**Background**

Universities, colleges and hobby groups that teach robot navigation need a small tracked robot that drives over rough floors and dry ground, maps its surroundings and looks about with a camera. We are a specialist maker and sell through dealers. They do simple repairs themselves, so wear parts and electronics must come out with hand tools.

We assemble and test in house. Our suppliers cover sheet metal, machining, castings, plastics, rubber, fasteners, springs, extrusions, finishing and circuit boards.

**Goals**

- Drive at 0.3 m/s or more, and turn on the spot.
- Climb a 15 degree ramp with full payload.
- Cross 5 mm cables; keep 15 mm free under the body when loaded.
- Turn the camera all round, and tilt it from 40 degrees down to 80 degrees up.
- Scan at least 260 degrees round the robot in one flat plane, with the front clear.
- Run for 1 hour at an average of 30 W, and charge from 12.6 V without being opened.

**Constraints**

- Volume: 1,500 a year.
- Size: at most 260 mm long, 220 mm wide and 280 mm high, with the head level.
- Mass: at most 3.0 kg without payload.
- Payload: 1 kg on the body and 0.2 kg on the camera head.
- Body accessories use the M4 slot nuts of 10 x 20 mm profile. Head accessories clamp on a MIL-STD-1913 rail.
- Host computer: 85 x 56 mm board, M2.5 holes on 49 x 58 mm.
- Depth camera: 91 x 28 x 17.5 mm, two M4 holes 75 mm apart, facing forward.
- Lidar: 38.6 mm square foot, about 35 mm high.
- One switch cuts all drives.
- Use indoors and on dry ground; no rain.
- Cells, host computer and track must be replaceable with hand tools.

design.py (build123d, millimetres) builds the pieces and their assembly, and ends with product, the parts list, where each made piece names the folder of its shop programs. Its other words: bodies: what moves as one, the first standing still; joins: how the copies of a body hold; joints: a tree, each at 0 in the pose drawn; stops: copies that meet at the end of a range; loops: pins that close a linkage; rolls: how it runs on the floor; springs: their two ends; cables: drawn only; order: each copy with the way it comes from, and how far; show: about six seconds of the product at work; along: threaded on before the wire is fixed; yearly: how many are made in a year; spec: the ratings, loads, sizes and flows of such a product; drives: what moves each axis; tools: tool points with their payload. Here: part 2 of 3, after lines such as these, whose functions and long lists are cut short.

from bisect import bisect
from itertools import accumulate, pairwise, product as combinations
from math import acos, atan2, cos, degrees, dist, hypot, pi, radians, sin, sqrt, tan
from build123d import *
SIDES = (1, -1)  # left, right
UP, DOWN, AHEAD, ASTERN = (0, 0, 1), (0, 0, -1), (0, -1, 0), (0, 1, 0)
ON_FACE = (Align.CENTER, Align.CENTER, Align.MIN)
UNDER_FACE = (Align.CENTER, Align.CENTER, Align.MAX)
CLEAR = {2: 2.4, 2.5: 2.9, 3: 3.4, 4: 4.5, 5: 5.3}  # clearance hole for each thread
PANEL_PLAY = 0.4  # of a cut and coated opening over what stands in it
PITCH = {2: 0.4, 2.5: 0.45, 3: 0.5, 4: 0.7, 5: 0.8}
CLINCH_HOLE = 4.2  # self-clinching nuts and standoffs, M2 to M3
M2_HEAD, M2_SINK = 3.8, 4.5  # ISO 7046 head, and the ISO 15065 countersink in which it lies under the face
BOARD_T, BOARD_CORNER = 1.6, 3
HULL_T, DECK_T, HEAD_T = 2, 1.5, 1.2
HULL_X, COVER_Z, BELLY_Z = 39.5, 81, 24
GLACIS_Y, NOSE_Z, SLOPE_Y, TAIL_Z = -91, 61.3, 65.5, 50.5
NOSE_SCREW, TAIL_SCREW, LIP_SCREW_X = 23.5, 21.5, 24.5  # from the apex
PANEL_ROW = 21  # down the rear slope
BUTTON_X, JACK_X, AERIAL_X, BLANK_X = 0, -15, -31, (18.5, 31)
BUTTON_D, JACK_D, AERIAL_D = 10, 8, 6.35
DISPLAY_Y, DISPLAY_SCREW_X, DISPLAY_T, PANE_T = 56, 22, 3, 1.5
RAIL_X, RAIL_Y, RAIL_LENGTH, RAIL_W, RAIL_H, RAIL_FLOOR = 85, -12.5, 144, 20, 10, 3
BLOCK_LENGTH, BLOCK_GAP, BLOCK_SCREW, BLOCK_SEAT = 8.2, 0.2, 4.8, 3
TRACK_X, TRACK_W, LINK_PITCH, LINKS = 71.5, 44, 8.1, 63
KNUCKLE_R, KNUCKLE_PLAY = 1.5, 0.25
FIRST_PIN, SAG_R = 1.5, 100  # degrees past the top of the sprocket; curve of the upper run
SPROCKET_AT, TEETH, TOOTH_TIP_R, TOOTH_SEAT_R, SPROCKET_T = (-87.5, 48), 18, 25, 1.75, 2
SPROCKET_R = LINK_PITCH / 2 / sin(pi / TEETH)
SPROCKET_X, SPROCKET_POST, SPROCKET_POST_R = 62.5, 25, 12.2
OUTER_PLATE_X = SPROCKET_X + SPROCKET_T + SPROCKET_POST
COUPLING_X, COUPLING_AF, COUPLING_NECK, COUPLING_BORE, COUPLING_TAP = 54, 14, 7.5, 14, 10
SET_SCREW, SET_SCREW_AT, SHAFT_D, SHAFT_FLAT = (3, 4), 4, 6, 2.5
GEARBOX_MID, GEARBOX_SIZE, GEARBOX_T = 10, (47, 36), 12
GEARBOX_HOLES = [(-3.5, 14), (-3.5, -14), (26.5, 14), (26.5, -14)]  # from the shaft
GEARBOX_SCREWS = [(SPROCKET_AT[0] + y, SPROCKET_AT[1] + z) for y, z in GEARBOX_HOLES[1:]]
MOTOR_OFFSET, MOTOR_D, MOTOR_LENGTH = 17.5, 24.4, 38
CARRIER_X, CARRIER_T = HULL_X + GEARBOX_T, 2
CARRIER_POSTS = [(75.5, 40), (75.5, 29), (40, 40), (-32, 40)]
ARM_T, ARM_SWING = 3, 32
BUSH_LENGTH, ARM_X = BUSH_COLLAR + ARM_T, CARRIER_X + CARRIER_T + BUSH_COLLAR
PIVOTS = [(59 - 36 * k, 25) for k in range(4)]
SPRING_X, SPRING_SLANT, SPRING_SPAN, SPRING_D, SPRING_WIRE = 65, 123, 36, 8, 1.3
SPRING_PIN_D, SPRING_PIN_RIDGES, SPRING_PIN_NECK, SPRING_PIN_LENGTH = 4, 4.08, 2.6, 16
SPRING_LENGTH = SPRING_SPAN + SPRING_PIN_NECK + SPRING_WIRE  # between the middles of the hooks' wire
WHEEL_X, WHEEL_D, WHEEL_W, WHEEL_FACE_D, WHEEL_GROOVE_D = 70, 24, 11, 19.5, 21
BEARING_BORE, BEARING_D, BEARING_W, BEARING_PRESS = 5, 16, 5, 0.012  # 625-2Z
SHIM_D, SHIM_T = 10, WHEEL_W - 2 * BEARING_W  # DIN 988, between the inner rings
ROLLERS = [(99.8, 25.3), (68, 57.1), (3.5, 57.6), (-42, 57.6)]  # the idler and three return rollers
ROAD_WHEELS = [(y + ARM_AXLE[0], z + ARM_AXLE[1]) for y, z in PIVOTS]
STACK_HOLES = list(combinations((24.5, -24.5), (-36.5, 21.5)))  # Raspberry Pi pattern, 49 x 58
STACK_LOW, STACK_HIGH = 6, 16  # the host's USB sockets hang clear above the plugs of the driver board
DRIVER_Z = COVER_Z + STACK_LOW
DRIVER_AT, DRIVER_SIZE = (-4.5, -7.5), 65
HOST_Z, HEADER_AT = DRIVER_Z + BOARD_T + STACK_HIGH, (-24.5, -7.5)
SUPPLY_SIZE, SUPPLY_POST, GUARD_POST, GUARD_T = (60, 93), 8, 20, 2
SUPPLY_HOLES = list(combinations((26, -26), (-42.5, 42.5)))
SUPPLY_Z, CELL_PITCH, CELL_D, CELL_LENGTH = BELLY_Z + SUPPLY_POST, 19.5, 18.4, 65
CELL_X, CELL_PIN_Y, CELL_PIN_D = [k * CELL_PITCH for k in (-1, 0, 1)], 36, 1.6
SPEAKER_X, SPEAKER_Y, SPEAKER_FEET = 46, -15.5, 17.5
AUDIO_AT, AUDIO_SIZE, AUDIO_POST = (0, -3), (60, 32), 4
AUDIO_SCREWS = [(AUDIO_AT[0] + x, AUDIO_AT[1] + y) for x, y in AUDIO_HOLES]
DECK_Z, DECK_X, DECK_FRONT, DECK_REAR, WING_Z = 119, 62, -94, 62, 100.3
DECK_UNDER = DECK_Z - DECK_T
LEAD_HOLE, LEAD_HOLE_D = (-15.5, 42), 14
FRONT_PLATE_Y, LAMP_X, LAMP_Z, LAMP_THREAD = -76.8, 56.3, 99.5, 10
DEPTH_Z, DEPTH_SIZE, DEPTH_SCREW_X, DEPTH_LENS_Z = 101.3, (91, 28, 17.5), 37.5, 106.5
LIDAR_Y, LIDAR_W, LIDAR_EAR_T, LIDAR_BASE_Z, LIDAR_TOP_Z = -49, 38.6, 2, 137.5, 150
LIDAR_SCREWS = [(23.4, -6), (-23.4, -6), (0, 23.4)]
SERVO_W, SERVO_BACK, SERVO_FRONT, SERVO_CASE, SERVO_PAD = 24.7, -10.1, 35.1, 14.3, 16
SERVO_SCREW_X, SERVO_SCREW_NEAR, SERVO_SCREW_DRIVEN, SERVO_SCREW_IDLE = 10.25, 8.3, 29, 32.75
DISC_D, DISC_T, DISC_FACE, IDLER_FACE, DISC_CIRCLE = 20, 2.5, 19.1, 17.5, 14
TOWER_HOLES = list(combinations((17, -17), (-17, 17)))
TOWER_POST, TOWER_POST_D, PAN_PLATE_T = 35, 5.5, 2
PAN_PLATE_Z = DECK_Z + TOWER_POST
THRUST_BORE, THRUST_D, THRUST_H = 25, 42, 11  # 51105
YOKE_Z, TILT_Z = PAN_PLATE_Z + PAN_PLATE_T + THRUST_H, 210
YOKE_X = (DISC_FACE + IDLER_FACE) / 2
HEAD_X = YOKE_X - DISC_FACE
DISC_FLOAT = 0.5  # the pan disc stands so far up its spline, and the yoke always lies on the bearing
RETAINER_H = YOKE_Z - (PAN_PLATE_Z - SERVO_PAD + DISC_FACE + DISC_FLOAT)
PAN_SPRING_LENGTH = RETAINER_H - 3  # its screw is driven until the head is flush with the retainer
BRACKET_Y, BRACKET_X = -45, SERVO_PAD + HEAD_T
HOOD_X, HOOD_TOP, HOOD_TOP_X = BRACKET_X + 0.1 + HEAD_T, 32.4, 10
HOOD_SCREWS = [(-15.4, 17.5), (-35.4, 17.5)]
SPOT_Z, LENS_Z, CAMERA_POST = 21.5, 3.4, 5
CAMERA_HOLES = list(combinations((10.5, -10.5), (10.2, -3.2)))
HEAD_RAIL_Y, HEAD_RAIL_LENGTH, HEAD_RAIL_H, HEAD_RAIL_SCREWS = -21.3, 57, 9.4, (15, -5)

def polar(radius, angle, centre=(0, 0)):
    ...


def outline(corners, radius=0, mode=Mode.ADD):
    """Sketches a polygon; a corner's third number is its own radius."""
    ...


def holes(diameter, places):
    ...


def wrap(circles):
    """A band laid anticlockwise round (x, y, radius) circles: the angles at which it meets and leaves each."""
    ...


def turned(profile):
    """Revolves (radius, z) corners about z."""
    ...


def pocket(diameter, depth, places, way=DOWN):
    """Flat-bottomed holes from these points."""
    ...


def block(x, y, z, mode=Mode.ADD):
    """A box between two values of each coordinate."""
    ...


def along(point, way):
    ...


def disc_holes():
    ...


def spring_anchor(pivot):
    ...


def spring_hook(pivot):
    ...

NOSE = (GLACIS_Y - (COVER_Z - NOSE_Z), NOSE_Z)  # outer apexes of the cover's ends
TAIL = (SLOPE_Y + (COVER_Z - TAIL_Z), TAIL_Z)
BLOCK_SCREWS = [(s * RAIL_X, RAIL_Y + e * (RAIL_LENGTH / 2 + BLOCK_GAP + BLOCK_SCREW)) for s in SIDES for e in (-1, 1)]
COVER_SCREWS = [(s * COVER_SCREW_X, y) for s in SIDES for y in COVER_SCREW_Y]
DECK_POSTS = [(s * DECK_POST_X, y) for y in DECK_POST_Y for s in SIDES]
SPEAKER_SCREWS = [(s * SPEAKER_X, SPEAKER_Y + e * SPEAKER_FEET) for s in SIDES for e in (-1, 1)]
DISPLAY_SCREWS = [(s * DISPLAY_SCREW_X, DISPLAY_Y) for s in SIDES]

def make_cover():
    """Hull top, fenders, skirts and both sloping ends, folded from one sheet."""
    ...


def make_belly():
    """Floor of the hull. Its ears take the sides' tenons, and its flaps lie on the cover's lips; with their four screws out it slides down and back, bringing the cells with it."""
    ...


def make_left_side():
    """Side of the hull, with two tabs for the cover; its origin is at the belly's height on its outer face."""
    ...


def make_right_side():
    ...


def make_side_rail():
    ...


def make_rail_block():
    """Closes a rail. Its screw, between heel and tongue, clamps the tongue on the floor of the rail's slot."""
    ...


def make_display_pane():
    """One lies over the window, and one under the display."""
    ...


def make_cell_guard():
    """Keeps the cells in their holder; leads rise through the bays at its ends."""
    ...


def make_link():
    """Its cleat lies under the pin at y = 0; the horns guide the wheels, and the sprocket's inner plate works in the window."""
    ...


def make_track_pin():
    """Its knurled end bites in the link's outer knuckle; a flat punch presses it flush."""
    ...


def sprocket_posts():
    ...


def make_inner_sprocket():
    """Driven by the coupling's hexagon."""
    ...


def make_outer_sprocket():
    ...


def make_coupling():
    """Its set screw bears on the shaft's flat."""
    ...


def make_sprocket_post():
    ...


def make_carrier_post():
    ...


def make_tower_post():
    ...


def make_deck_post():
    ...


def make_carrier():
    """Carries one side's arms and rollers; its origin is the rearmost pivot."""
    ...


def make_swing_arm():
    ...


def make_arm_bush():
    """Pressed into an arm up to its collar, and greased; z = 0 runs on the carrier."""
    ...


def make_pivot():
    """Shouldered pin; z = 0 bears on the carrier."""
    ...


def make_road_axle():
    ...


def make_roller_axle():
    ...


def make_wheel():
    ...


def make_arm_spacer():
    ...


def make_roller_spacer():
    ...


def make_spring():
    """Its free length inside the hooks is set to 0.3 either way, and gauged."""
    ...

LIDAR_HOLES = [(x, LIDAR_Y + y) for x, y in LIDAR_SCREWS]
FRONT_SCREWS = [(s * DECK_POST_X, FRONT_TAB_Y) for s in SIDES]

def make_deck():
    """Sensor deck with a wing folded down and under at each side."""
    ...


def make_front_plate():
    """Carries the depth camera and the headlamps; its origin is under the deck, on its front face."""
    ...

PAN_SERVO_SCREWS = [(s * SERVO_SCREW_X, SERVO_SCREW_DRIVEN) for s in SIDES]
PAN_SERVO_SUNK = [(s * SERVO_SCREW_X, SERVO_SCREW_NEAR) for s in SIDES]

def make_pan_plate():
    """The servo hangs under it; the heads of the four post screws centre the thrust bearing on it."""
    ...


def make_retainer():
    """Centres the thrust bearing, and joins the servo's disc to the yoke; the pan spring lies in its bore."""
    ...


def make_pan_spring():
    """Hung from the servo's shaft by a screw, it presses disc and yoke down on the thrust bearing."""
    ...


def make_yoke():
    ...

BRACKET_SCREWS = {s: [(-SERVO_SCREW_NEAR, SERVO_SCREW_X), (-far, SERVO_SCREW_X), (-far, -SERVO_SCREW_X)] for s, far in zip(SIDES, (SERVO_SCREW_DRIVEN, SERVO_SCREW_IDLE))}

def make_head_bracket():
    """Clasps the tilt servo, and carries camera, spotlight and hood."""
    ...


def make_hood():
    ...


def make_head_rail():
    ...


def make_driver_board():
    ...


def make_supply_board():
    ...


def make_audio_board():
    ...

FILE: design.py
# Where the plugs sit, in each board's own coordinates
DRIVER_PORTS = {"power": (27.5, 9), "left motor": (15, -16), "right motor": (-6, -16), "display": (15, 18), "usb": (-10.3, -28.3), "lidar usb": (1.2, -28.3), "lidar": (13.5, -28.4),
                "pan servo": (-9, 27.6), "tilt servo": (3, 27.6), "audio": (-3, 29.3), "spotlight": (13.5, 29.3), "right lamp": (13.5, 29.3), "left lamp": (21.5, 29.3),
                "radio": (-3.5, 9), "aerial": (-9, 15.5)}
SUPPLY_PORTS = {"out": (7, -42.3), "button": (6, 42.3), "charge": (-10, 42.3)}
AUDIO_PORTS = {"usb": (-14, -12.7), "power": (-16, 12.7), "left speaker": (26.7, 0), "right speaker": (-26.7, 0), "headphones": (14, 9)}


# ---------------------------------------------------------------- bought parts: fasteners and bearings

SCREW_HEADS = {  # across, high, drive
    ("ISO4762", 2): (3.8, 2, 1.5), ("ISO4762", 3): (5.5, 3, 2.5), ("ISO7380", 2.5): (4.7, 1.4, 1.5), ("ISO7380", 3): (5.7, 1.65, 2),
    ("ISO7045", 2): (4, 1.6, 0), ("ISO7045", 2.5): (5, 2.1, 0), ("ISO7045", 3): (5.6, 2.4, 0), ("ISO7045", 4): (8, 3.1, 0),
    ("TAPPING", 2.2): (4.2, 1.8, 0), ("ISO7046", 2): (M2_HEAD, 0, 0), ("wafer", 3): (5.6, 0.8, 1.5), ("wafer", 2.5): (4.6, 0.8, 1.3)}


def make_screw(standard, d, length):
    across, high, key = SCREW_HEADS[standard, d]
    r, head = d / 2, across / 2
    shank = [(0, -length), (0.77 * r, -length), (r, 0.12 * d - length)]
    crown = {"ISO4762": [(head, 0.9 * high), (0.9 * head, high)], "wafer": [(head, 0.7 * high), (0.9 * head, high)],
             "ISO7380": [(head, 0.15 * high), (0.8 * head, 0.6 * high), (0.45 * head, high)]}.get(standard, [(head, 0.45 * high), (0.85 * head, 0.8 * high), (0.58 * head, high)])
    with BuildPart() as screw:
        turned(shank + ([(r, 0), (head, 0), *crown, (0, high)] if high else [(r, r - head), (head, 0), (0, 0)]))
        with BuildSketch(Plane.XY.offset(high)):
            if key:
                RegularPolygon(key / 2, 6, major_radius=False)
            else:
                Rectangle(0.5 * across, 0.12 * across)
                Rectangle(0.12 * across, 0.5 * across)
        extrude(amount=-max(0.55 * high, 0.6), mode=Mode.SUBTRACT)
    return screw.part


def make_set_screw():
    d, length = SET_SCREW
    with BuildPart() as screw:
        turned([(0, -length), (d / 2 - 0.35, -length), (d / 2, 0.35 - length), (d / 2, 0), (0, 0)])
        with BuildSketch():
            RegularPolygon(d / 4, 6, major_radius=False)
        extrude(amount=-1.5, mode=Mode.SUBTRACT)
    return screw.part


def make_nut(d, flats, high, collar=0):
    with BuildPart() as nut:
        with BuildSketch():
            RegularPolygon(flats / 2, 6, major_radius=False)
        extrude(amount=high)
        if collar:
            Cylinder(0.46 * flats, high + collar, align=ON_FACE)
        Hole(d / 2)
    return nut.part


def make_ring(bore, outside, high):
    with BuildPart() as ring:
        Cylinder(outside / 2, high, align=ON_FACE)
        Hole(bore / 2)
    return ring.part


def make_outer_ring():
    with BuildPart() as ring:
        turned([(4.4, 0.3), (7, 0.3), (7, 0), (BEARING_D / 2, 0), (BEARING_D / 2, BEARING_W), (7, BEARING_W), (7, BEARING_W - 0.3), (4.4, BEARING_W - 0.3)])
    return ring.part


CLINCH_SHANK, CLINCH_H = 0.9, 1.5


def make_clinch_nut(d):
    with BuildPart() as nut:
        turned([(d / 2, -CLINCH_SHANK), (CLINCH_HOLE / 2, -CLINCH_SHANK), (CLINCH_HOLE / 2, 0), (3.15, 0), (3.15, CLINCH_H), (d / 2, CLINCH_H)])
    return nut.part


def make_standoff(d, flats, length, stud, tap):
    """Hexagon spacer, with a stud below and a tapped hole above."""
    with BuildPart() as standoff:
        with BuildSketch():
            RegularPolygon(flats / 2, 6, major_radius=False)
        extrude(amount=length)
        if stud:
            Cylinder(d / 2, stud, align=UNDER_FACE)
        pocket(d, tap, [(0, 0, length)])
    return standoff.part


def make_spring_pin():
    """Grooved pin with a neck for the spring's hook."""
    r, ridge, neck, at, end = SPRING_PIN_D / 2, SPRING_PIN_RIDGES / 2, SPRING_PIN_NECK / 2, SPRING_X - CARRIER_X, SPRING_PIN_LENGTH
    grooved = 0.6 * end
    with BuildPart() as pin:
        turned([(0, 0), (r - 0.2, 0), (ridge, 0.3), (ridge, grooved), (r, grooved + 0.3), (r, at - 0.8), (neck, at - 0.8), (neck, at + 0.8), (r, at + 0.8), (r, end - 0.3), (r - 0.3, end), (0, end)])
    return pin.part


THRUST_RING, THRUST_BALL, THRUST_BALLS = 3, 5.5, 15


def make_thrust_seat():
    with BuildPart() as ring:
        Cylinder(THRUST_D / 2, THRUST_RING, align=ON_FACE)
        Hole(THRUST_BORE / 2 + 0.5)
        chamfer(ring.edges().filter_by(GeomType.CIRCLE), 0.3)
    return ring.part


def make_thrust_race():
    """The turning ring."""
    path, top = (THRUST_BORE + THRUST_D) / 4, THRUST_H - THRUST_RING
    with BuildPart() as race:
        turned([(THRUST_BORE / 2, top), (THRUST_D / 2 - 0.3, top), (THRUST_D / 2, top + 0.3), (THRUST_D / 2, THRUST_H - 0.3), (THRUST_D / 2 - 0.3, THRUST_H), (THRUST_BORE / 2, THRUST_H)])
        turned([(13.4, 4.6), (14.2, 4), (19, 4), (19.9, 4.8), (19.9, 6.2), (19, 7), (14.2, 7), (13.4, 6.4)])
        with Locations((0, 0, THRUST_RING + THRUST_BALL / 2)), PolarLocations(path, THRUST_BALLS):
            Sphere(THRUST_BALL / 2)
    return race.part


# ---------------------------------------------------------------- bought parts: motors

def make_gearmotor():
    """Flat gearbox on z = 0; motor and encoder lie behind it."""
    with BuildPart() as motor:
        with BuildSketch():
            with Locations((GEARBOX_MID, 0)):
                RectangleRounded(*GEARBOX_SIZE, 10)
            holes(3, GEARBOX_HOLES)
        extrude(amount=GEARBOX_T)
        Cylinder(5, GEARBOX_T + 2, align=ON_FACE)
        pocket(SHAFT_D + 0.04, GEARBOX_T, [(0, 0, GEARBOX_T + 2)])
        with Locations((MOTOR_OFFSET, 0)):
            Cylinder(MOTOR_D / 2, 31, align=UNDER_FACE)
            Cylinder(7, MOTOR_LENGTH, align=UNDER_FACE)
        with Locations((MOTOR_OFFSET, 0, -32.5)):
            Cylinder(MOTOR_D / 2 - 0.5, 1.2, align=UNDER_FACE)
    return motor.part


def make_motor_shaft():
    tip = COUPLING_X - HULL_X + COUPLING_BORE - 1.5
    with BuildPart() as shaft:
        turned([(0, 2), (SHAFT_D / 2, 2), (SHAFT_D / 2, tip - 0.4), (SHAFT_D / 2 - 0.4, tip), (0, tip)])
        block((-4, 4), (SHAFT_FLAT, 4), (GEARBOX_T + 3, tip), Mode.SUBTRACT)
    return shaft.part


SERVO_HOLES = [(s * SERVO_SCREW_X, y, e) for s in SIDES for e, far in zip(SIDES, (SERVO_SCREW_DRIVEN, SERVO_SCREW_IDLE)) for y in (SERVO_SCREW_NEAR, far)]
SERVO_TAP, SERVO_PLUG_Y, SPLINE_D = 6, 14.5, 6
SPLINE_TEETH, SPLINE_ROOT_D, SPLINE_FOOT, SPLINE_END = 25, 5.4, 13.5, 17.1


def make_servo():
    with BuildPart() as case:
        with BuildSketch():
            with Locations((0, (SERVO_FRONT + SERVO_BACK) / 2)):
                plan = RectangleRounded(SERVO_W, SERVO_FRONT - SERVO_BACK, 2.5)
        extrude(amount=SERVO_PAD, both=True)
        for e in SIDES:
            block((-20, 20), (-20, 5.8), (e * SERVO_CASE, e * 20), Mode.SUBTRACT)
            pocket(DISC_D + 1, 2.7, [(0, 0, e * SERVO_PAD)], (0, 0, -e))
        for z in (-4.3, 8.5):  # seams of the three-part case
            with BuildSketch(Plane.XY.offset(z)):
                Rectangle(80, 100)
                add(offset(plan, -0.3, mode=Mode.PRIVATE), mode=Mode.SUBTRACT)
            extrude(amount=0.2, both=True, mode=Mode.SUBTRACT)
        block((-7, 7), (17.5, 30), (-SERVO_PAD, -17.5))  # cover of the board, and its sunk panel
        block((-5, 5), (20.5, 28), (-17.2, -17.5), Mode.SUBTRACT)
        block((-7, 7), (12.5, 30), (SERVO_PAD - 0.3, SERVO_PAD), Mode.SUBTRACT)  # label's recess
        block((-9, 9), (SERVO_PLUG_Y - 2.3, SERVO_PLUG_Y + 2.3), (-SERVO_PAD, -11), Mode.SUBTRACT)  # two bus sockets, and the pins of the free one
        with Locations((4.5, SERVO_PLUG_Y, -11)), GridLocations(2.5, 0, 3, 1):
            Cylinder(0.45, 3.5, align=UNDER_FACE)
        Cylinder(SPLINE_D / 2, IDLER_FACE - 0.1, align=UNDER_FACE)
        pocket(3, SERVO_TAP, [(0, 0, 0.1 - IDLER_FACE)], UP)
        pocket(SPLINE_D + 0.04, 11, [(0, 0, SERVO_PAD)])
        for x, y, e in SERVO_HOLES:
            pocket(2, SERVO_TAP, [(x, y, e * SERVO_PAD)], (0, 0, -e))
    return case.part


def spline(play, mode):
    with BuildSketch(Plane.XY.offset(SPLINE_FOOT)) as teeth:
        outline([polar((SPLINE_ROOT_D if k % 2 else SPLINE_D) / 2 + play, 180 * k / SPLINE_TEETH) for k in range(2 * SPLINE_TEETH)])
    extrude(teeth.sketch, SPLINE_END - SPLINE_FOOT, mode=mode)


def make_servo_output():
    with BuildPart() as shaft:
        turned([(0, 5), (SPLINE_D / 2, 5), (SPLINE_D / 2, SPLINE_FOOT), (0, SPLINE_FOOT)])
        spline(0, Mode.ADD)
        pocket(3, 8, [(0, 0, SPLINE_END)])
    return shaft.part


def make_servo_disc():
    """It slides on the shaft's spline, and comes with the servo."""
    under, bore = DISC_FACE - DISC_T, CLEAR[3] / 2
    with BuildPart() as disc:
        turned([(bore, SPLINE_FOOT), (5, SPLINE_FOOT), (5, under), (DISC_D / 2, under), (DISC_D / 2, DISC_FACE), (bore, DISC_FACE)])
        spline(0.02, Mode.SUBTRACT)
        pocket(3, DISC_T, [(x, y, DISC_FACE) for x, y in disc_holes()])
    return disc.part


def make_idler_disc():
    with BuildPart() as disc:
        Cylinder(DISC_D / 2, DISC_T, align=ON_FACE)
        Hole(SPLINE_D / 2 + 0.03)
        with Locations(*disc_holes()):
            Hole(1.5)
    return disc.part


# ---------------------------------------------------------------- bought parts: sensors and lamps

LIDAR_FOOT = DECK_UNDER - LIDAR_EAR_T


def make_lidar():
    """It stands in the deck's opening, with its ears underneath."""
    high = LIDAR_BASE_Z - LIDAR_FOOT
    with BuildPart() as base:
        with BuildSketch():
            RectangleRounded(LIDAR_W, LIDAR_W, 4)
        extrude(amount=high, taper=2)
        with BuildSketch():
            for x, y in LIDAR_SCREWS:
                with Locations((0.88 * x, 0.88 * y)):
                    SlotOverall(11.5, 6, degrees(atan2(y, x)))
            holes(2.7, LIDAR_SCREWS)
        extrude(amount=LIDAR_EAR_T)
        block((-4.5, 4.5), (-20, -14), (3.5, 7.8), Mode.SUBTRACT)
        pocket(12.1, 8, [(0, 0, high)])
    return base.part


def make_lidar_socket():
    with BuildPart() as socket:
        block((-4.5, 4.5), (-18.7, -14), (3.5, 7.8))
        block((-3.4, 3.4), (-19, -15), (4.2, 7), Mode.SUBTRACT)
        with Locations((0, -16.2, 5.6)), GridLocations(1.5, 0, 4, 1):
            Box(0.5, 3, 0.5)
    return socket.part


def make_lidar_turret():
    high = LIDAR_TOP_Z - LIDAR_BASE_Z
    with BuildPart() as turret:
        turned([(0, -8), (6, -8), (6, 0.2), (17.65, 0.2), (17.45, high - 0.6), (16.85, high), (0, high)])
    return turret.part


DEPTH_LENSES = [(x, DEPTH_LENS_Z - DEPTH_Z) for x in (-DEPTH_SCREW_X, 0, DEPTH_SCREW_X)]
DEPTH_PORT = Plane((0, -DEPTH_SIZE[1] / 2, 7.6), x_dir=(1, 0, 0), z_dir=AHEAD).location  # underneath
USB_A, USB_C = (12, 4.5, 8.7), (8.3, 2.5, 6.2)  # a plug's shell by the USB standard: wide, high, and how far it goes in
USB_GRIP = 0.04


def usb_shell(size, places, mode=Mode.ADD):
    """A plug's shell, or its room behind a socket's mouth."""
    wide, high, deep = size
    with Locations(*places):
        Box(wide, high - USB_GRIP * (mode == Mode.SUBTRACT), deep, align=UNDER_FACE, mode=mode)


def make_depth_camera():
    """Its back is z = 0."""
    w, h, deep = DEPTH_SIZE
    with BuildPart() as case:
        with BuildSketch():
            RectangleRounded(w, h, 4.5)
        extrude(amount=deep)
        chamfer(case.faces().sort_by(Axis.Z)[-1].edges(), 0.5)
        with BuildSketch(Plane.XY.offset(deep)):
            RectangleRounded(w - 2.4, h - 2.4, 3.3)
        extrude(amount=-1, mode=Mode.SUBTRACT)
        with GridLocations(4, 0, 15, 1):  # cooling ribs
            Box(2, h - 6, 3, align=ON_FACE, mode=Mode.SUBTRACT)
        pocket(4, 7, [(x, y, 0) for x, y in DEPTH_LENSES[::2]], UP)
        usb_shell(USB_C, [DEPTH_PORT], Mode.SUBTRACT)
    return case.part


def make_depth_glass():
    w, h, _ = DEPTH_SIZE
    with BuildPart() as glass:
        with BuildSketch():
            RectangleRounded(w - 2.6, h - 2.6, 3.2)
            holes(8, DEPTH_LENSES)
        extrude(amount=1)
    return glass.part


def make_depth_lens():
    with BuildPart() as lens:
        turned([(0, 0), (4, 0), (4, 0.9), (2, 0.9), (1.4, 0.3), (0, 0.5)])
    return lens.part


LAMP_LENGTH, LAMP_STEM, LAMP_LENS_D, LAMP_WELL, LAMP_BEZEL = 8.4, 12, 11.6, 4, 0.4


def make_lamp():
    with BuildPart() as barrel:
        turned([(0, -LAMP_STEM), (LAMP_THREAD / 2, -LAMP_STEM), (LAMP_THREAD / 2, 0), (8.8, 0), (8.8, 2.6), (8.4, 3), (8.8, 3.4), (8.8, LAMP_LENGTH - 1.4),
                (7.6, LAMP_LENGTH - LAMP_BEZEL), (LAMP_LENS_D / 2, LAMP_LENGTH - LAMP_BEZEL), (LAMP_LENS_D / 2, LAMP_WELL), (0, LAMP_WELL)])
    return barrel.part


def make_lamp_bezel():
    return make_ring(LAMP_LENS_D, 15.2, LAMP_BEZEL)


def make_lamp_lens():
    with BuildPart() as lens:
        with BuildSketch(Plane.XZ):
            with BuildLine():
                Polyline((0, 5), (0, 0), (LAMP_LENS_D / 2, 0), (LAMP_LENS_D / 2, 4))
                RadiusArc((LAMP_LENS_D / 2, 4), (0, 5), -17.3)
            make_face()
            outline([(4.3, 5), (4.7, 3.8), (5.1, 5)], mode=Mode.SUBTRACT)  # between dome and rim
        revolve()
    return lens.part


CAMERA_T = 1.2
CAMERA_PARTS = [(5.5, -8.6, 4, 5, 4), (-1, -7.5, 1.6, 3, 3), (-5.5, -7.3, 0.8, 1.6, 0), (-5.8, -10.3, 0.8, 1.6, 0), (-4, -10.3, 0.8, 1.6, 0), (-2.2, -10.3, 0.8, 1.6, 0), (0.2, -10.3, 1.6, 0.8, 0)]  # x, y, wide, high, legs a side


def make_camera():
    """Board with its M12 lens holder; it looks along z."""
    with BuildPart() as camera:
        with BuildSketch():
            RectangleRounded(25, 24.4, 1.5)
            holes(2.2, CAMERA_HOLES)
        extrude(amount=CAMERA_T)
        with BuildSketch(Plane.XY.offset(CAMERA_T)):
            with Locations((0, LENS_Z)):
                Rectangle(13.6, 13.6)
                SlotOverall(22, 4.4)
                holes(1.6, [(-9, 0), (9, 0)])
        extrude(amount=3.6)
        with Locations((0, LENS_Z, CAMERA_T)):
            Cylinder(6.7, 8.3, align=ON_FACE)
        for x, y, w, h, legs in CAMERA_PARTS:
            with Locations((x, y, CAMERA_T)):
                Box(w, h, min(w, h, 1.5), align=ON_FACE)
                if legs:
                    with GridLocations(0, h / legs, 1, legs):
                        Box(w + 2, 0.4, 0.5, align=ON_FACE)
        block((-3.5, 3.5), (-9.5, -5.5), (-3, 0))  # USB lead's socket
    return camera.part


def make_microphone():
    with BuildPart() as capsule:
        Box(3.8, 5, 2, align=ON_FACE)
    return capsule.part


def make_lens():
    with BuildPart() as lens:
        turned([(0, 0), (5.8, 0), (5.8, 3.5), (6.7, 3.5), (6.7, 6.2), (6.3, 6.6), (4.6, 6.6), (4.6, 6), (0, 6)])
    return lens.part


def make_lens_glass():
    with BuildPart() as glass:
        with BuildSketch(Plane.XZ):
            with BuildLine():
                Polyline((0, 1.5), (0, 0), (4.6, 0), (4.6, 0.6))
                RadiusArc((4.6, 0.6), (0, 1.5), -12.2)
            make_face()
            outline([(1.5, 1.6), (1.7, 1.2), (1.9, 1.6)], mode=Mode.SUBTRACT)  # round the pupil
        revolve()
    return glass.part


# ---------------------------------------------------------------- bought parts: electrics

HOST_MID = STACK_HOLES[1][1] + 3.5 - 85 / 2
HOST_PORTS = {"ethernet": (-17.8, 16, 13.5, 21), "usb 3": (1, 13.2, 15.6, 17.5), "usb 2": (19, 13.2, 15.6, 17.5)}  # x, wide, high, deep
HOST_FRONT, SOCKET_H = HOST_MID - 85 / 2 - 2.5, STACK_HIGH - 2.5
HOST_USB = [Plane((HOST_PORTS[stack][0], HOST_FRONT, z), x_dir=(s, 0, 0), z_dir=AHEAD).location  # head camera, lidar, audio board, depth camera; each lead leaves along x
            for stack, s in zip(("usb 2", "usb 3"), SIDES) for z in (-3.8, -12)]


def make_host():
    """Raspberry Pi, parts downward; its origin is on the pan axis."""
    x, y = HEADER_AT
    with BuildPart() as host:
        with BuildSketch():
            with Locations((0, HOST_MID)):
                RectangleRounded(56, 85, 3)
            holes(2.7, STACK_HOLES)
        extrude(amount=BOARD_T)
        block((x - 2.5, x + 2.5), (y - 25.4, y + 25.4), (-2.5, 0))
        block((x - 1.5, x + 1.5), (y - 24.4, y + 24.4), (-8.5, 0))  # its 40 pins
        block((-6, 6), (12, 24), (BOARD_T, BOARD_T + 1.4))  # memory card
    return host.part


def make_host_ports():
    with BuildPart() as ports:
        block((-25, 25), (HOST_FRONT + 4, HOST_FRONT + 16), (-1, 0))
        for x, w, h, deep in HOST_PORTS.values():
            block((x - w / 2, x + w / 2), (HOST_FRONT, HOST_FRONT + deep), (-h, 0))
        x = HOST_PORTS["ethernet"][0]
        block((x - 6, x + 6), (HOST_FRONT, HOST_FRONT + 9), (-11.5, -2), Mode.SUBTRACT)
        usb_shell(USB_A, HOST_USB, Mode.SUBTRACT)
    return ports.part


# Shell, how much of it stays outside, the head's x, y and height, and the way its lead leaves
USB_PLUGS = {"Host plug": (USB_A, 3.3, (-8, 8), (-3.75, 3.75), 8, (1, 0, 0)), "Depth plug": (USB_C, 0.5, (-6, 6), (-8.5, 3.5), 4.5, (0, -1, 0)),
             "Lidar plug": (USB_C, 0.5, (-6, 6), (-3.25, 3.25), 15, UP)}


def make_usb_plug(name):
    """Moulded on its lead; z = 0 is the socket's mouth."""
    shell, neck, x, y, high, _ = USB_PLUGS[name]
    with BuildPart() as plug:
        with BuildSketch(Plane.XY.offset(neck)):
            outline([(x[0], y[0]), (x[1], y[0]), (x[1], y[1]), (x[0], y[1])], 1.5)
        extrude(amount=high)
        usb_shell((*shell[:2], shell[2] + neck), [(0, 0, neck)])
    return plug.part


USB_SOCKET = (8.9, 3.3, 7.3)


def make_usb_socket():
    with BuildPart() as socket:
        Box(*USB_SOCKET, align=UNDER_FACE)
        usb_shell(USB_C, [(0, 0, 0)], Mode.SUBTRACT)
    return socket.part

def make_cooler():
    """Finned plate with a blower."""
    with BuildPart() as cooler:
        block((-20, 20), (-38, 18), (-3, 0))
        block((-20, 10), (-38, -8), (-8, 0))
        pocket(21, 4, [(-5, -23, -8)], UP)
        with Locations((0, 6, -3)), GridLocations(4.2, 0, 10, 1):
            Box(1.4, 24, 5, align=UNDER_FACE)
    return cooler.part


def make_host_socket():
    with BuildPart() as socket:
        Box(5, 51, SOCKET_H, align=ON_FACE)
        block((-1.55, 1.55), (-24.5, 24.5), (SOCKET_H - 6.5, SOCKET_H), Mode.SUBTRACT)
    return socket.part


RELAY_AT, RELAY_SIZE = (15, -16), (6, 10, 5.7)  # on the driver board, under the host's cooler


def make_relay():
    """At rest its contacts short both track motors."""
    with BuildPart() as relay:
        Box(*RELAY_SIZE, align=ON_FACE)
    return relay.part


BAY_D, BAY_LENGTH = 18.8, 66.5
HOLDER_FLOOR = GUARD_POST - BAY_D


def make_cell_holder():
    with BuildPart() as holder:
        Box(SUPPLY_SIZE[0], 76, 15, align=ON_FACE)
        for x in CELL_X:
            pocket(BAY_D, BAY_LENGTH, [(x, -BAY_LENGTH / 2, HOLDER_FLOOR + BAY_D / 2)], ASTERN)
            block((x - BAY_D / 2, x + BAY_D / 2), (-BAY_LENGTH / 2, BAY_LENGTH / 2), (HOLDER_FLOOR + BAY_D / 2, 20), Mode.SUBTRACT)
            for e in SIDES:  # sprung contacts
                block((x - 3, x + 3), (e * CELL_LENGTH / 2, e * BAY_LENGTH / 2), (HOLDER_FLOOR + 5, 14))
    return holder.part


def make_cell():
    r = CELL_D / 2
    with BuildPart() as cell:
        turned([(0, 0), (r - 0.4, 0), (r, 0.5), (r, 63.3), (r - 0.4, 63.8), (3.3, 63.8), (3.3, CELL_LENGTH), (0, CELL_LENGTH)])
    return cell.part


SPEAKER_FOOT, SPEAKER_H = 3, 8.5


def make_speaker():
    with BuildPart() as speaker:
        with BuildSketch(Plane.XY.offset(SPEAKER_FOOT)):
            RectangleRounded(16, 45, 2)
        extrude(amount=SPEAKER_H)
        with BuildSketch(Plane.XY.offset(SPEAKER_FOOT + SPEAKER_H)):
            SlotOverall(30, 12, 90)
        extrude(amount=-1, taper=40, mode=Mode.SUBTRACT)
        with Locations(*((0, e * SPEAKER_FEET) for e in SIDES)):
            Cylinder(2.8, SPEAKER_FOOT, align=ON_FACE)
        pocket(1.7, 7, [(0, e * SPEAKER_FEET, 0) for e in SIDES], UP)
    return speaker.part


DISPLAY_SIZE = (38, 12)


def make_display():
    """Glass on a board, with a foam pad at its back."""
    with BuildPart() as display:
        Box(*DISPLAY_SIZE, DISPLAY_T, align=UNDER_FACE)
    return display.part


def make_button():
    with BuildPart() as button:
        turned([(0, -20), (4, -20), (4, -12), (BUTTON_D / 2, -12), (BUTTON_D / 2, 0), (6.2, 0), (6.2, 0.5), (5, 1.4), (4.2, 1.4), (4.2, 0.8), (4, 0.8), (4, 1.5), (0, 1.5)])
    return button.part


def make_jack():
    with BuildPart() as jack:
        turned([(0, -13), (3.25, -13), (3.25, -8), (JACK_D / 2, -8), (JACK_D / 2, 0), (4.9, 0), (4.9, 3.6), (4.5, 4), (2.85, 4), (2.85, -5), (1, -5), (1, 2.5), (0, 3)])
    return jack.part


AERIAL_FOOT = 1.8


def make_aerial_socket():
    """SMA bulkhead socket."""
    with BuildPart() as socket:
        turned([(0, -11), (1.6, -11), (1.6, -6), (AERIAL_D / 2, -6), (AERIAL_D / 2, 7), (0, 7)])
        with BuildSketch():
            RegularPolygon(4, 6, major_radius=False)
        extrude(amount=AERIAL_FOOT)
    return socket.part


def make_aerial():
    with BuildPart() as aerial:
        Cone(4.4, 3.2, 26.5, align=ON_FACE)
        fillet(aerial.edges().filter_by(GeomType.CIRCLE).sort_by(Axis.Z)[-1], 1.8)
        pocket(AERIAL_D, 6, [(0, 0, 0)], UP)
    return aerial.part


def make_blank():
    """Rubber plug for a spare aerial hole."""
    r = (AERIAL_D + PANEL_PLAY) / 2
    with BuildPart() as plug:
        turned([(0, -4), (r - 0.4, -4), (r + 0.4, -HULL_T), (r, -HULL_T), (r, 0), (4, 0), (3.5, 0.7), (2, 1.2), (0, 1.3)])
    return plug.part


def make_grommet():
    """z = 0 is the deck's top."""
    r, lip = LEAD_HOLE_D / 2, 1
    with BuildPart() as grommet:
        turned([(r - 2, 0), (r - 1.2, lip), (r + 1.2, lip), (r + 1.2, 0), (r, 0), (r, -DECK_T), (r + 0.8, -DECK_T), (r - 0.3, -DECK_T - 1.5), (r - 1.2, -DECK_T - 1.5), (r - 2, -DECK_T)])
    return grommet.part


CLIP_T, CLIP_REACH, CLIP_LOOP_R, USB_D = 1, 6.3, 2, 2.6


def make_clip():
    """Takes the pull of the head camera's lead; its origin is under its screw."""
    with BuildPart() as clip:
        with BuildSketch(Plane.XZ):
            outline([(-2.8, 0), (CLIP_REACH, 0), (CLIP_REACH, CLIP_T), (-2.8, CLIP_T)])
            with Locations((CLIP_REACH, CLIP_LOOP_R + 0.1)):
                Circle(CLIP_LOOP_R)
                Circle(USB_D / 2, mode=Mode.SUBTRACT)
        extrude(amount=2.8, both=True)
        pocket(CLEAR[2.5], CLIP_T, [(0, 0, CLIP_T)])
    return clip.part


# ---------------------------------------------------------------- places

def outward(s, x, at, turn=0):
    """On side s, at (y, z), with z pointing away from the hull."""
    return Plane((s * x, *at), x_dir=(0, 1, 0), z_dir=(s, 0, 0)).location * Rot(Z=s * turn)


def inward(s, x, at):
    return along((s * x, *at), (-s, 0, 0))


def upright(s, x, thickness, at):
    """A flat plate whose inner face is at x, the same way up on both sides."""
    return Plane.YZ.location * Pos(*at, min(s * x, s * (x + thickness)))


def on(z, places, way=UP):
    return [along((x, y, z), way) for x, y in places]


def wrapped(angle):
    return (angle + 180) % 360 - 180


def walk_track(s, turn, sag):
    """Pins a pitch apart, from the one that has just sat down in the sprocket; the last should fall on the first."""
    r, (idler, rear, middle, front) = WHEEL_D / 2 + KNUCKLE_R, ROLLERS
    dip = ((rear[0] + middle[0]) / 2, (rear[1] + middle[1]) / 2 + r - sag + SAG_R, -SAG_R)
    circles = [(*SPROCKET_AT, SPROCKET_R), *((*at, r) for at in (ROAD_WHEELS[-1], ROAD_WHEELS[0], idler, rear)), dip, (*middle, r), (*front, r)]
    line = [polar(c[2], start + wrapped(end - start) * k / 90, c) for c, (start, end) in zip(circles, wrap(circles)) for k in range(91)]
    line.append(line[0])
    runs = [0, *accumulate(dist(a, b) for a, b in pairwise(line))]

    def point(run):
        k = bisect(runs, run := run % runs[-1])
        return tuple(a + (b - a) * (run - runs[k - 1]) / (runs[k] - runs[k - 1]) for a, b in zip(line[k - 1], line[k]))

    steps = [radians(FIRST_PIN + turn) * SPROCKET_R]
    for _ in range(LINKS):
        run = steps[-1] + s * LINK_PITCH
        for _ in range(4):
            run += s * (LINK_PITCH - dist(point(steps[-1]), point(run)))
        steps.append(run)
    return [point(run) for run in steps[:-1]], abs(steps[-1] - steps[0]) - runs[-1]


def track_pins(s, turn=0):
    """(y, z) of one side's pins, with the sprocket so far turned. The upper run sags until the loop closes; the right track lies end for end."""
    sag = 1.5
    for _ in range(5):
        pins, slack = walk_track(s, turn, sag)
        sag = sqrt(sag**2 + slack * dist(*ROLLERS[1:3]) / 2.2)
    return pins[-1:] + pins[:-1] if s > 0 else pins


def headings(pins):
    return [degrees(atan2(b[1] - a[1], b[0] - a[0])) for a, b in pairwise(pins + pins[:1])]


def link_places(s):
    return [outward(s, TRACK_X, at, heading) * Plane(x_dir=(0, 0, 1), z_dir=(0, 1, 0), origin=(0, 0, 0)).location for at, heading in zip(PINS[s], headings(PINS[s]))]


def sprocket_place(s, x):
    """Turned so that its seats meet the knuckles."""
    foremost = min(PINS[s])
    mesh = degrees(atan2(foremost[1] - SPROCKET_AT[1], foremost[0] - SPROCKET_AT[0]))
    return outward(s, x, SPROCKET_AT, mesh + 360 / TEETH * (5 if s > 0 else 2))


def spring_place(s, pivot):
    start = polar((SPRING_SPAN - SPRING_LENGTH) / 2, SPRING_SLANT, spring_hook(pivot))
    return Plane((s * SPRING_X, *start), x_dir=(0, *polar(1, SPRING_SLANT + 90)), z_dir=(0, *polar(1, SPRING_SLANT))).location


def on_slope(x, depth=0):
    """On the rear slope, or so far inside it."""
    y, z = polar(PANEL_ROW, -45, (SLOPE_Y, COVER_Z))
    return Plane((x, y, z), x_dir=(1, 0, 0), z_dir=(0, 1, 1)).location * Pos(Z=-depth)


def on_lips(depth):
    """The four screws of the hull's ends, so far inside the lips' outer faces."""
    return [along((s * LIP_SCREW_X, apex[0] - way * screw / sqrt(2), apex[1] - screw / sqrt(2)), (0, way, -1)) * Pos(Z=-depth)
            for way, apex, screw in ((-1, NOSE, NOSE_SCREW), (1, TAIL, TAIL_SCREW)) for s in SIDES]


def ahead(x, y, z):
    return Plane((x, y, z), x_dir=(1, 0, 0), z_dir=AHEAD).location


PINS = {s: track_pins(s) for s in SIDES}
FLIP = Rot(X=180)
ARMS = list(combinations(SIDES, PIVOTS))
AXLES = [*combinations(SIDES, ROAD_WHEELS), *combinations(SIDES, ROLLERS)]
CARRIER_FACE = CARRIER_X + CARRIER_T
CELL_Z = SUPPLY_Z + BOARD_T + HOLDER_FLOOR + CELL_D / 2
GUARD_Z, AUDIO_Z = SUPPLY_Z + BOARD_T + GUARD_POST, DECK_Z - AUDIO_POST - BOARD_T
CLIP_AT, DISPLAY_BACK = (*STACK_HOLES[1], HOST_Z + BOARD_T), COVER_Z - HULL_T - DISPLAY_T
HEAD = Pos(HEAD_X, 0, TILT_Z)
SERVOS = [Pos(0, 0, PAN_PLATE_Z - SERVO_PAD), HEAD * Plane(origin=(0, 0, 0), x_dir=UP, z_dir=(1, 0, 0)).location]
CAMERA = HEAD * ahead(0, BRACKET_Y - CAMERA_POST, 0)
DEPTH = ahead(0, FRONT_PLATE_Y, DEPTH_Z)
HOST_PLUGS = [Pos(Z=HOST_Z) * port for port in HOST_USB]
LIDAR_PORT = ahead(DRIVER_AT[0] + DRIVER_PORTS["lidar usb"][0], DRIVER_AT[1] - DRIVER_SIZE / 2, DRIVER_Z - USB_SOCKET[1] / 2)
HEADLAMPS, SPOTLIGHT = [ahead(s * LAMP_X, FRONT_PLATE_Y, LAMP_Z) for s in SIDES], HEAD * ahead(0, BRACKET_Y, SPOT_Z)

# Standard screws, by what they hold: standard, thread, length
SCREWS = {
    "Gearbox screw": ("ISO7045", 3, 8), "Side screw": ("ISO7045", 3, 8), "Carrier screw": ("ISO4762", 3, 6), "Sprocket screw": ("ISO7045", 3, 8), "Hub screw": ("ISO7045", 4, 8),
    "Cover screw": ("ISO4762", 3, 6), "Lip screw": ("ISO4762", 3, 6), "Rail screw": ("ISO4762", 3, 6), "Guard screw": ("ISO7045", 3, 8), "Display screw": ("ISO7045", 2, 10),
    "Speaker screw": ("TAPPING", 2.2, 6.5), "Host screw": ("ISO7045", 2.5, 6), "Deck screw": ("wafer", 3, 8), "Post screw": ("ISO7380", 3, 8), "Lidar screw": ("wafer", 2.5, 6),
    "Audio screw": ("ISO7045", 2.5, 5), "Depth screw": ("ISO7045", 4, 6), "Tower screw": ("ISO4762", 3, 8), "Servo screw": ("ISO4762", 2, 6), "Sunk screw": ("ISO7046", 2, 6),
    "Horn screw": ("ISO4762", 3, 6), "Pan screw": ("ISO4762", 3, 14), "Yoke screw": ("ISO4762", 3, 14), "Disc screw": ("ISO4762", 3, 5), "Idler screw": ("ISO7045", 3, 5), "Hood screw": ("ISO7046", 2, 4),
    "Camera screw": ("ISO7045", 2, 10), "Front screw": ("wafer", 3, 5), "Head rail screw": ("ISO7380", 3, 5)}
NUTS = {"Pivot nut": ("ISO10511", 3, 5.5, 2.4, 1.6), "Axle nut": ("ISO10511", 5, 8, 4.7, 1.5),  # standard, thread, flats, high, locking collar
        "Board nut": ("ISO4032", 2.5, 5, 2), "Lidar nut": ("ISO4032", 2.5, 5, 2), "Display nut": ("ISO4032", 2, 4, 1.6)}
STANDOFFS = {"Guard post": (3, 5, GUARD_POST, 6, 8), "Board post": (2.5, 4.5, STACK_LOW, 4, 5), "Host post": (2.5, 4.5, STACK_HIGH, 6, 6)}  # thread, flats, length, stud, tapped
PANEL_NUTS = {"Lamp nut": (LAMP_THREAD, 12, 2.4, 1), "Button nut": (BUTTON_D, 12, 2, 0.75), "Jack nut": (JACK_D, 10, 2, 1), "Aerial nut": (AERIAL_D, 8, 1.8, 0.706)}  # thread, flats, high, pitch


def copies(part, places):
    return [part.moved(place) for place in places]


def screws(name, places):
    return copies(make_screw(*SCREWS[name]), places)


def nuts(name, places):
    return copies(make_nut(*NUTS[name][1:]), places)


if __name__ == "__main__":
    assembly = Compound(children=[
        Pos(Z=BELLY_Z) * make_belly(),  # Belly pan-1
        Pos(HULL_X, 0, BELLY_Z) * make_left_side(),  # Left side-1
        Pos(-HULL_X, 0, BELLY_Z) * make_right_side(),  # Right side-1
        Pos(Z=COVER_Z) * make_cover(),  # Cover-1
        *screws("Cover screw", on(COVER_Z, COVER_SCREWS)),  # Cover screw
        *copies(make_clinch_nut(3), on(COVER_Z - 2 * HULL_T, COVER_SCREWS, DOWN)),  # Tab nut
        *copies(make_clinch_nut(3), [p * FLIP for p in on_lips(HULL_T)]),  # Lip nut
        *screws("Lip screw", on_lips(-HULL_T)),  # Lip screw
        *copies(make_side_rail(), [Pos(s * RAIL_X, RAIL_Y, COVER_Z) for s in SIDES]),  # Side rail
        *copies(make_rail_block(), [Pos(s * RAIL_X, RAIL_Y, COVER_Z) * Rot(Z=turn) * Pos(Y=RAIL_LENGTH / 2 + BLOCK_GAP) for s in SIDES for turn in (180, 0)]),  # Rail block
        *screws("Rail screw", on(COVER_Z + BLOCK_SEAT, BLOCK_SCREWS)),  # Rail screw

        *copies(make_gearmotor(), [outward(s, HULL_X, SPROCKET_AT) for s in SIDES]),  # Gearmotor
        *copies(make_motor_shaft(), [sprocket_place(s, HULL_X) for s in SIDES]),  # Motor shaft
        *screws("Gearbox screw", [inward(s, HULL_X - HULL_T, at) for s in SIDES for at in GEARBOX_SCREWS]),  # Gearbox screw
        *copies(make_coupling(), [sprocket_place(s, COUPLING_X) for s in SIDES]),  # Coupling
        *copies(make_set_screw(), [sprocket_place(s, COUPLING_X) * along((0, SHAFT_FLAT + SET_SCREW[1], SET_SCREW_AT), ASTERN) for s in SIDES]),  # Set screw
        *copies(make_inner_sprocket(), [sprocket_place(s, SPROCKET_X) for s in SIDES]),  # Inner sprocket
        *copies(make_outer_sprocket(), [sprocket_place(s, OUTER_PLATE_X) for s in SIDES]),  # Outer sprocket
        *copies(make_sprocket_post(), [sprocket_place(s, SPROCKET_X + SPROCKET_T) * Pos(*at) for s in SIDES for at in sprocket_posts()]),  # Sprocket post
        *screws("Sprocket screw", [sprocket_place(s, x) * along((*at, 0), way) for s in SIDES for x, way in ((SPROCKET_X, DOWN), (OUTER_PLATE_X + SPROCKET_T, UP)) for at in sprocket_posts()]),  # Sprocket screw
        *screws("Hub screw", [sprocket_place(s, OUTER_PLATE_X + SPROCKET_T) for s in SIDES]),  # Hub screw
        *copies(make_link(), [p for s in SIDES for p in link_places(s)]),  # Track link
        *copies(make_track_pin(), [inward(s, TRACK_X + TRACK_W / 2, at) for s in SIDES for at in PINS[s]]),  # Track pin

        *copies(make_carrier(), [upright(s, CARRIER_X, CARRIER_T, PIVOTS[0]) for s in SIDES]),  # Carrier
        *copies(make_carrier_post(), [outward(s, HULL_X, at) for s in SIDES for at in CARRIER_POSTS]),  # Carrier post
        *screws("Side screw", [inward(s, HULL_X - HULL_T, at) for s in SIDES for at in CARRIER_POSTS]),  # Side screw
        *screws("Carrier screw", [outward(s, CARRIER_FACE, at) for s in SIDES for at in CARRIER_POSTS + GEARBOX_SCREWS[-1:]]),  # Carrier screw
        *copies(make_swing_arm(), [upright(s, ARM_X, ARM_T, at) for s, at in ARMS]),  # Swing arm
        *copies(make_pivot(), [outward(s, CARRIER_FACE, at) for s, at in ARMS]),  # Pivot
        *copies(make_arm_bush(), [outward(s, CARRIER_FACE, at) for s, at in ARMS]),  # Arm bush
        *nuts("Pivot nut", [inward(s, CARRIER_X, at) for s, at in ARMS]),  # Pivot nut
        *copies(make_spring_pin(), [outward(s, CARRIER_X, end(at)) for end in (spring_hook, spring_anchor) for s, at in ARMS]),  # Spring pin
        *copies(make_spring(), [spring_place(s, at) for s, at in ARMS]),  # Spring
        *copies(make_wheel(), [outward(s, WHEEL_X, at) for s, at in AXLES]),  # Wheel
        *copies(make_outer_ring(), [outward(s, x, at) for s, at in AXLES for x in (WHEEL_X, WHEEL_X + WHEEL_W - BEARING_W)]),  # Outer ring
        *copies(make_ring(BEARING_BORE, 8.5, BEARING_W), [outward(s, x, at) for s, at in AXLES for x in (WHEEL_X, WHEEL_X + WHEEL_W - BEARING_W)]),  # Inner ring
        *copies(make_ring(BEARING_BORE, SHIM_D, SHIM_T), [outward(s, WHEEL_X + BEARING_W, at) for s, at in AXLES]),  # Bearing spacer
        *copies(make_arm_spacer(), [outward(s, ARM_X + ARM_T, at) for s, at in AXLES[:8]]),  # Arm spacer
        *copies(make_roller_spacer(), [outward(s, CARRIER_FACE, at) for s, at in AXLES[8:]]),  # Roller spacer
        *copies(make_road_axle(), [outward(s, WHEEL_X + WHEEL_W, at) for s, at in AXLES[:8]]),  # Road axle
        *copies(make_roller_axle(), [outward(s, WHEEL_X + WHEEL_W, at) for s, at in AXLES[8:]]),  # Roller axle
        *nuts("Axle nut", [inward(s, ARM_X if k < 8 else CARRIER_X, at) for k, (s, at) in enumerate(AXLES)]),  # Axle nut

        *copies(make_ring(3, CLINCH_HOLE, SUPPLY_POST), on(BELLY_Z, SUPPLY_HOLES)),  # Supply post
        Pos(Z=SUPPLY_Z) * make_supply_board(),  # Supply board-1
        Pos(Z=SUPPLY_Z + BOARD_T) * make_cell_holder(),  # Cell holder-1
        *copies(make_cell(), [along((x, -e * CELL_LENGTH / 2, CELL_Z), (0, e, 0)) for x, e in zip(CELL_X, (1, -1, 1))]),  # Cell
        *copies(make_standoff(*STANDOFFS["Guard post"]), on(SUPPLY_Z + BOARD_T, SUPPLY_HOLES)),  # Guard post
        Pos(Z=GUARD_Z) * make_cell_guard(),  # Cell guard-1
        *screws("Guard screw", on(GUARD_Z + GUARD_T, SUPPLY_HOLES)),  # Guard screw
        on_slope(BUTTON_X) * make_button(),  # Power button-1
        on_slope(BUTTON_X, HULL_T) * FLIP * make_nut(*PANEL_NUTS["Button nut"][:3]),  # Button nut-1
        on_slope(JACK_X) * make_jack(),  # Charging socket-1
        on_slope(JACK_X, HULL_T) * FLIP * make_nut(*PANEL_NUTS["Jack nut"][:3]),  # Jack nut-1
        on_slope(AERIAL_X) * make_aerial_socket(),  # Aerial socket-1
        on_slope(AERIAL_X, HULL_T) * FLIP * make_nut(*PANEL_NUTS["Aerial nut"][:3]),  # Aerial nut-1
        on_slope(AERIAL_X, -AERIAL_FOOT) * make_aerial(),  # Aerial-1
        *copies(make_blank(), [on_slope(x) for x in BLANK_X]),  # Blanking plug
        Pos(0, DISPLAY_Y, COVER_Z - HULL_T) * make_display(),  # Display-1
        *copies(make_display_pane(), [Pos(0, DISPLAY_Y, z) for z in (COVER_Z, DISPLAY_BACK - PANE_T)]),  # Display pane
        *copies(make_ring(CLEAR[2], 5, DISPLAY_T), on(DISPLAY_BACK, DISPLAY_SCREWS)),  # Display spacer
        *nuts("Display nut", on(DISPLAY_BACK - PANE_T, DISPLAY_SCREWS, DOWN)),  # Display nut
        *screws("Display screw", on(COVER_Z + PANE_T, DISPLAY_SCREWS)),  # Display screw
        *copies(make_speaker(), [Pos(s * SPEAKER_X, SPEAKER_Y, COVER_Z) for s in SIDES]),  # Speaker
        *screws("Speaker screw", on(COVER_Z - HULL_T, SPEAKER_SCREWS, DOWN)),  # Speaker screw
        *copies(make_standoff(*STANDOFFS["Board post"]), on(COVER_Z, STACK_HOLES)),  # Board post
        *nuts("Board nut", on(COVER_Z - HULL_T, STACK_HOLES, DOWN)),  # Board nut
        Pos(*DRIVER_AT, DRIVER_Z) * make_driver_board(),  # Driver board-1
        Pos(*HEADER_AT, DRIVER_Z + BOARD_T) * make_host_socket(),  # Host socket-1
        LIDAR_PORT * make_usb_socket(),  # USB socket-1
        Pos(*RELAY_AT, DRIVER_Z + BOARD_T) * make_relay(),  # Relay-1
        LIDAR_PORT * make_usb_plug("Lidar plug"),  # Lidar plug-1
        *copies(make_standoff(*STANDOFFS["Host post"]), on(DRIVER_Z + BOARD_T, STACK_HOLES)),  # Host post
        Pos(Z=HOST_Z) * make_host(),  # Host-1
        Pos(Z=HOST_Z) * make_host_ports(),  # Host ports-1
        Pos(Z=HOST_Z) * make_cooler(),  # Host cooler-1
        *copies(make_usb_plug("Host plug"), HOST_PLUGS),  # Host plug
        Pos(*CLIP_AT) * make_clip(),  # Cable clip-1
        *screws("Host screw", [Pos(*at, HOST_Z + BOARD_T + CLIP_T * (at == CLIP_AT[:2])) for at in STACK_HOLES]),  # Host screw

        *copies(make_deck_post(), on(COVER_Z, DECK_POSTS)),  # Deck post
        *screws("Post screw", on(COVER_Z - HULL_T, DECK_POSTS, DOWN) + on(DECK_UNDER, TOWER_HOLES, DOWN)),  # Post screw
        Pos(Z=DECK_Z) * make_deck(),  # Deck-1
        Pos(*LEAD_HOLE, DECK_Z) * make_grommet(),  # Grommet-1
        *screws("Deck screw", on(DECK_Z, DECK_POSTS)),  # Deck screw
        *screws("Front screw", on(DECK_Z, FRONT_SCREWS)),  # Front screw
        *copies(make_clinch_nut(3), on(DECK_UNDER - DECK_T, FRONT_SCREWS, DOWN)),  # Front nut
        Pos(0, FRONT_PLATE_Y, DECK_UNDER) * make_front_plate(),  # Front plate-1
        DEPTH * make_depth_camera(),  # Depth camera-1
        DEPTH * Pos(Z=DEPTH_SIZE[2] - 1) * make_depth_glass(),  # Depth glass-1
        *copies(make_depth_lens(), [DEPTH * Pos(*at, DEPTH_SIZE[2] - 1) for at in DEPTH_LENSES]),  # Depth lens
        DEPTH * DEPTH_PORT * make_usb_plug("Depth plug"),  # Depth plug-1
        *screws("Depth screw", [DEPTH * Pos(*at, -DECK_T) * FLIP for at in DEPTH_LENSES[::2]]),  # Depth screw
        *copies(make_lamp(), HEADLAMPS),  # Headlamp
        *copies(make_lamp_lens(), [p * Pos(Z=LAMP_WELL) for p in HEADLAMPS]),  # Headlamp lens
        *copies(make_nut(*PANEL_NUTS["Lamp nut"][:3]), [p * Pos(Z=-t) * FLIP for p, t in zip((*HEADLAMPS, SPOTLIGHT), (DECK_T, DECK_T, HEAD_T))]),  # Lamp nut
        Pos(0, LIDAR_Y, LIDAR_FOOT) * make_lidar(),  # Lidar-1
        Pos(0, LIDAR_Y, LIDAR_FOOT) * make_lidar_socket(),  # Lidar socket-1
        Pos(0, LIDAR_Y, LIDAR_BASE_Z) * make_lidar_turret(),  # Lidar turret-1
        *screws("Lidar screw", on(DECK_Z, LIDAR_HOLES)),  # Lidar screw
        *nuts("Lidar nut", on(LIDAR_FOOT, LIDAR_HOLES, DOWN)),  # Lidar nut
        Pos(*AUDIO_AT, AUDIO_Z) * make_audio_board(),  # Audio board-1
        *copies(make_ring(2.5, CLINCH_HOLE, AUDIO_POST), on(DECK_Z, AUDIO_SCREWS, DOWN)),  # Audio post
        *screws("Audio screw", on(AUDIO_Z, AUDIO_SCREWS, DOWN)),  # Audio screw

        *copies(make_tower_post(), on(DECK_Z, TOWER_HOLES)),  # Tower post
        Pos(Z=PAN_PLATE_Z) * make_pan_plate(),  # Pan plate-1
        *screws("Tower screw", on(PAN_PLATE_Z + PAN_PLATE_T, TOWER_HOLES)),  # Tower screw
        *copies(make_servo(), SERVOS),  # Servo
        *copies(make_servo_output(), SERVOS),  # Servo output
        *copies(make_servo_disc(), [SERVOS[0] * Pos(Z=DISC_FLOAT), SERVOS[1]]),  # Servo disc
        SERVOS[1] * Pos(Z=DISC_FACE) * make_screw(*SCREWS["Horn screw"]),  # Horn screw-1
        Pos(Z=YOKE_Z - RETAINER_H) * make_pan_spring(),  # Pan spring-1
        Pos(Z=YOKE_Z - RETAINER_H + PAN_SPRING_LENGTH) * make_screw(*SCREWS["Pan screw"]),  # Pan screw-1
        *screws("Servo screw", on(PAN_PLATE_Z + PAN_PLATE_T, PAN_SERVO_SCREWS) + [HEAD * outward(s, BRACKET_X, at) for s in SIDES for at in BRACKET_SCREWS[s]]),  # Servo screw
        *screws("Sunk screw", on(PAN_PLATE_Z + PAN_PLATE_T - (M2_SINK - M2_HEAD) / 2, PAN_SERVO_SUNK)),  # Sunk screw
        Pos(Z=YOKE_Z - THRUST_H) * make_thrust_seat(),  # Thrust seat-1
        Pos(Z=YOKE_Z - THRUST_H) * make_thrust_race(),  # Thrust race-1
        Pos(Z=YOKE_Z - RETAINER_H) * make_retainer(),  # Retainer-1
        Pos(Z=YOKE_Z) * make_yoke(),  # Yoke-1
        *screws("Yoke screw", on(YOKE_Z + DECK_T, disc_holes())),  # Yoke screw
        SERVOS[1] * Pos(Z=-IDLER_FACE) * make_idler_disc(),  # Idler disc-1
        SERVOS[1] * Pos(Z=0.1 - IDLER_FACE) * FLIP * make_screw(*SCREWS["Idler screw"]),  # Idler screw-1

        *screws("Disc screw", [outward(s, YOKE_X + DECK_T, (y, TILT_Z + z)) for s in SIDES for y, z in disc_holes()]),  # Disc screw
        HEAD * make_head_bracket(),  # Head bracket-1
        *copies(make_clinch_nut(2), [*(CAMERA * Pos(*at, -CAMERA_POST - HEAD_T) * FLIP for at in CAMERA_HOLES), *(HEAD * inward(s, SERVO_PAD, at) for s in SIDES for at in HOOD_SCREWS)]),  # Bracket nut
        *copies(make_ring(CLEAR[2], 5, CAMERA_POST), [CAMERA * Pos(*at, -CAMERA_POST) for at in CAMERA_HOLES]),  # Camera spacer
        CAMERA * make_camera(),  # Camera-1
        CAMERA * Pos(-9.6, -8.8, CAMERA_T) * make_microphone(),  # Microphone-1
        CAMERA * Pos(0, LENS_Z, CAMERA_T + 8.3) * make_lens(),  # Lens-1
        CAMERA * Pos(0, LENS_Z, CAMERA_T + 14.3) * make_lens_glass(),  # Lens glass-1
        *screws("Camera screw", [CAMERA * Pos(*at, CAMERA_T) for at in CAMERA_HOLES]),  # Camera screw
        SPOTLIGHT * make_lamp(),  # Spotlight-1
        SPOTLIGHT * Pos(Z=LAMP_WELL) * make_lamp_lens(),  # Spotlight lens-1
        SPOTLIGHT * Pos(Z=LAMP_LENGTH - LAMP_BEZEL) * make_lamp_bezel(),  # Spotlight bezel-1
        HEAD * make_hood(),  # Hood-1
        *screws("Hood screw", [HEAD * outward(s, HOOD_X, at) for s in SIDES for at in HOOD_SCREWS]),  # Hood screw
        HEAD * Pos(0, HEAD_RAIL_Y, HOOD_TOP) * make_head_rail(),  # Head rail-1
        *screws("Head rail screw", [HEAD * along((0, HEAD_RAIL_Y + y, HOOD_TOP - HEAD_T), DOWN) for y in HEAD_RAIL_SCREWS]),  # Head rail screw
    ])


# ---------------------------------------------------------------- product

def named(name, first, last=None):
    """Copies first to last of a piece, or the first so many."""
    return [f"{name}-{k}" for k in (range(first, last + 1) if last else range(1, first + 1))]


def share(name, each, k):
    """The k-th lot of so many copies."""
    return named(name, each * k + 1, each * (k + 1))


def made(name, material, finish, **more):
    return {name: {"folder": name.lower().replace(" ", "_"), "material": material, "finish": finish, **more}}


def thread(male, d, start, end, pitch=None):
    start, end = ([0, 0, p] if isinstance(p, (int, float)) else list(p) for p in (start, end))
    return {"male": male, "d": d, "pitch": pitch or PITCH[d], "from": start, "to": end}


def bought(name, finish, material, grams, *threads):
    return {"bought": name, "finish": finish, "material": material, "grams": grams, "threads": list(threads)}
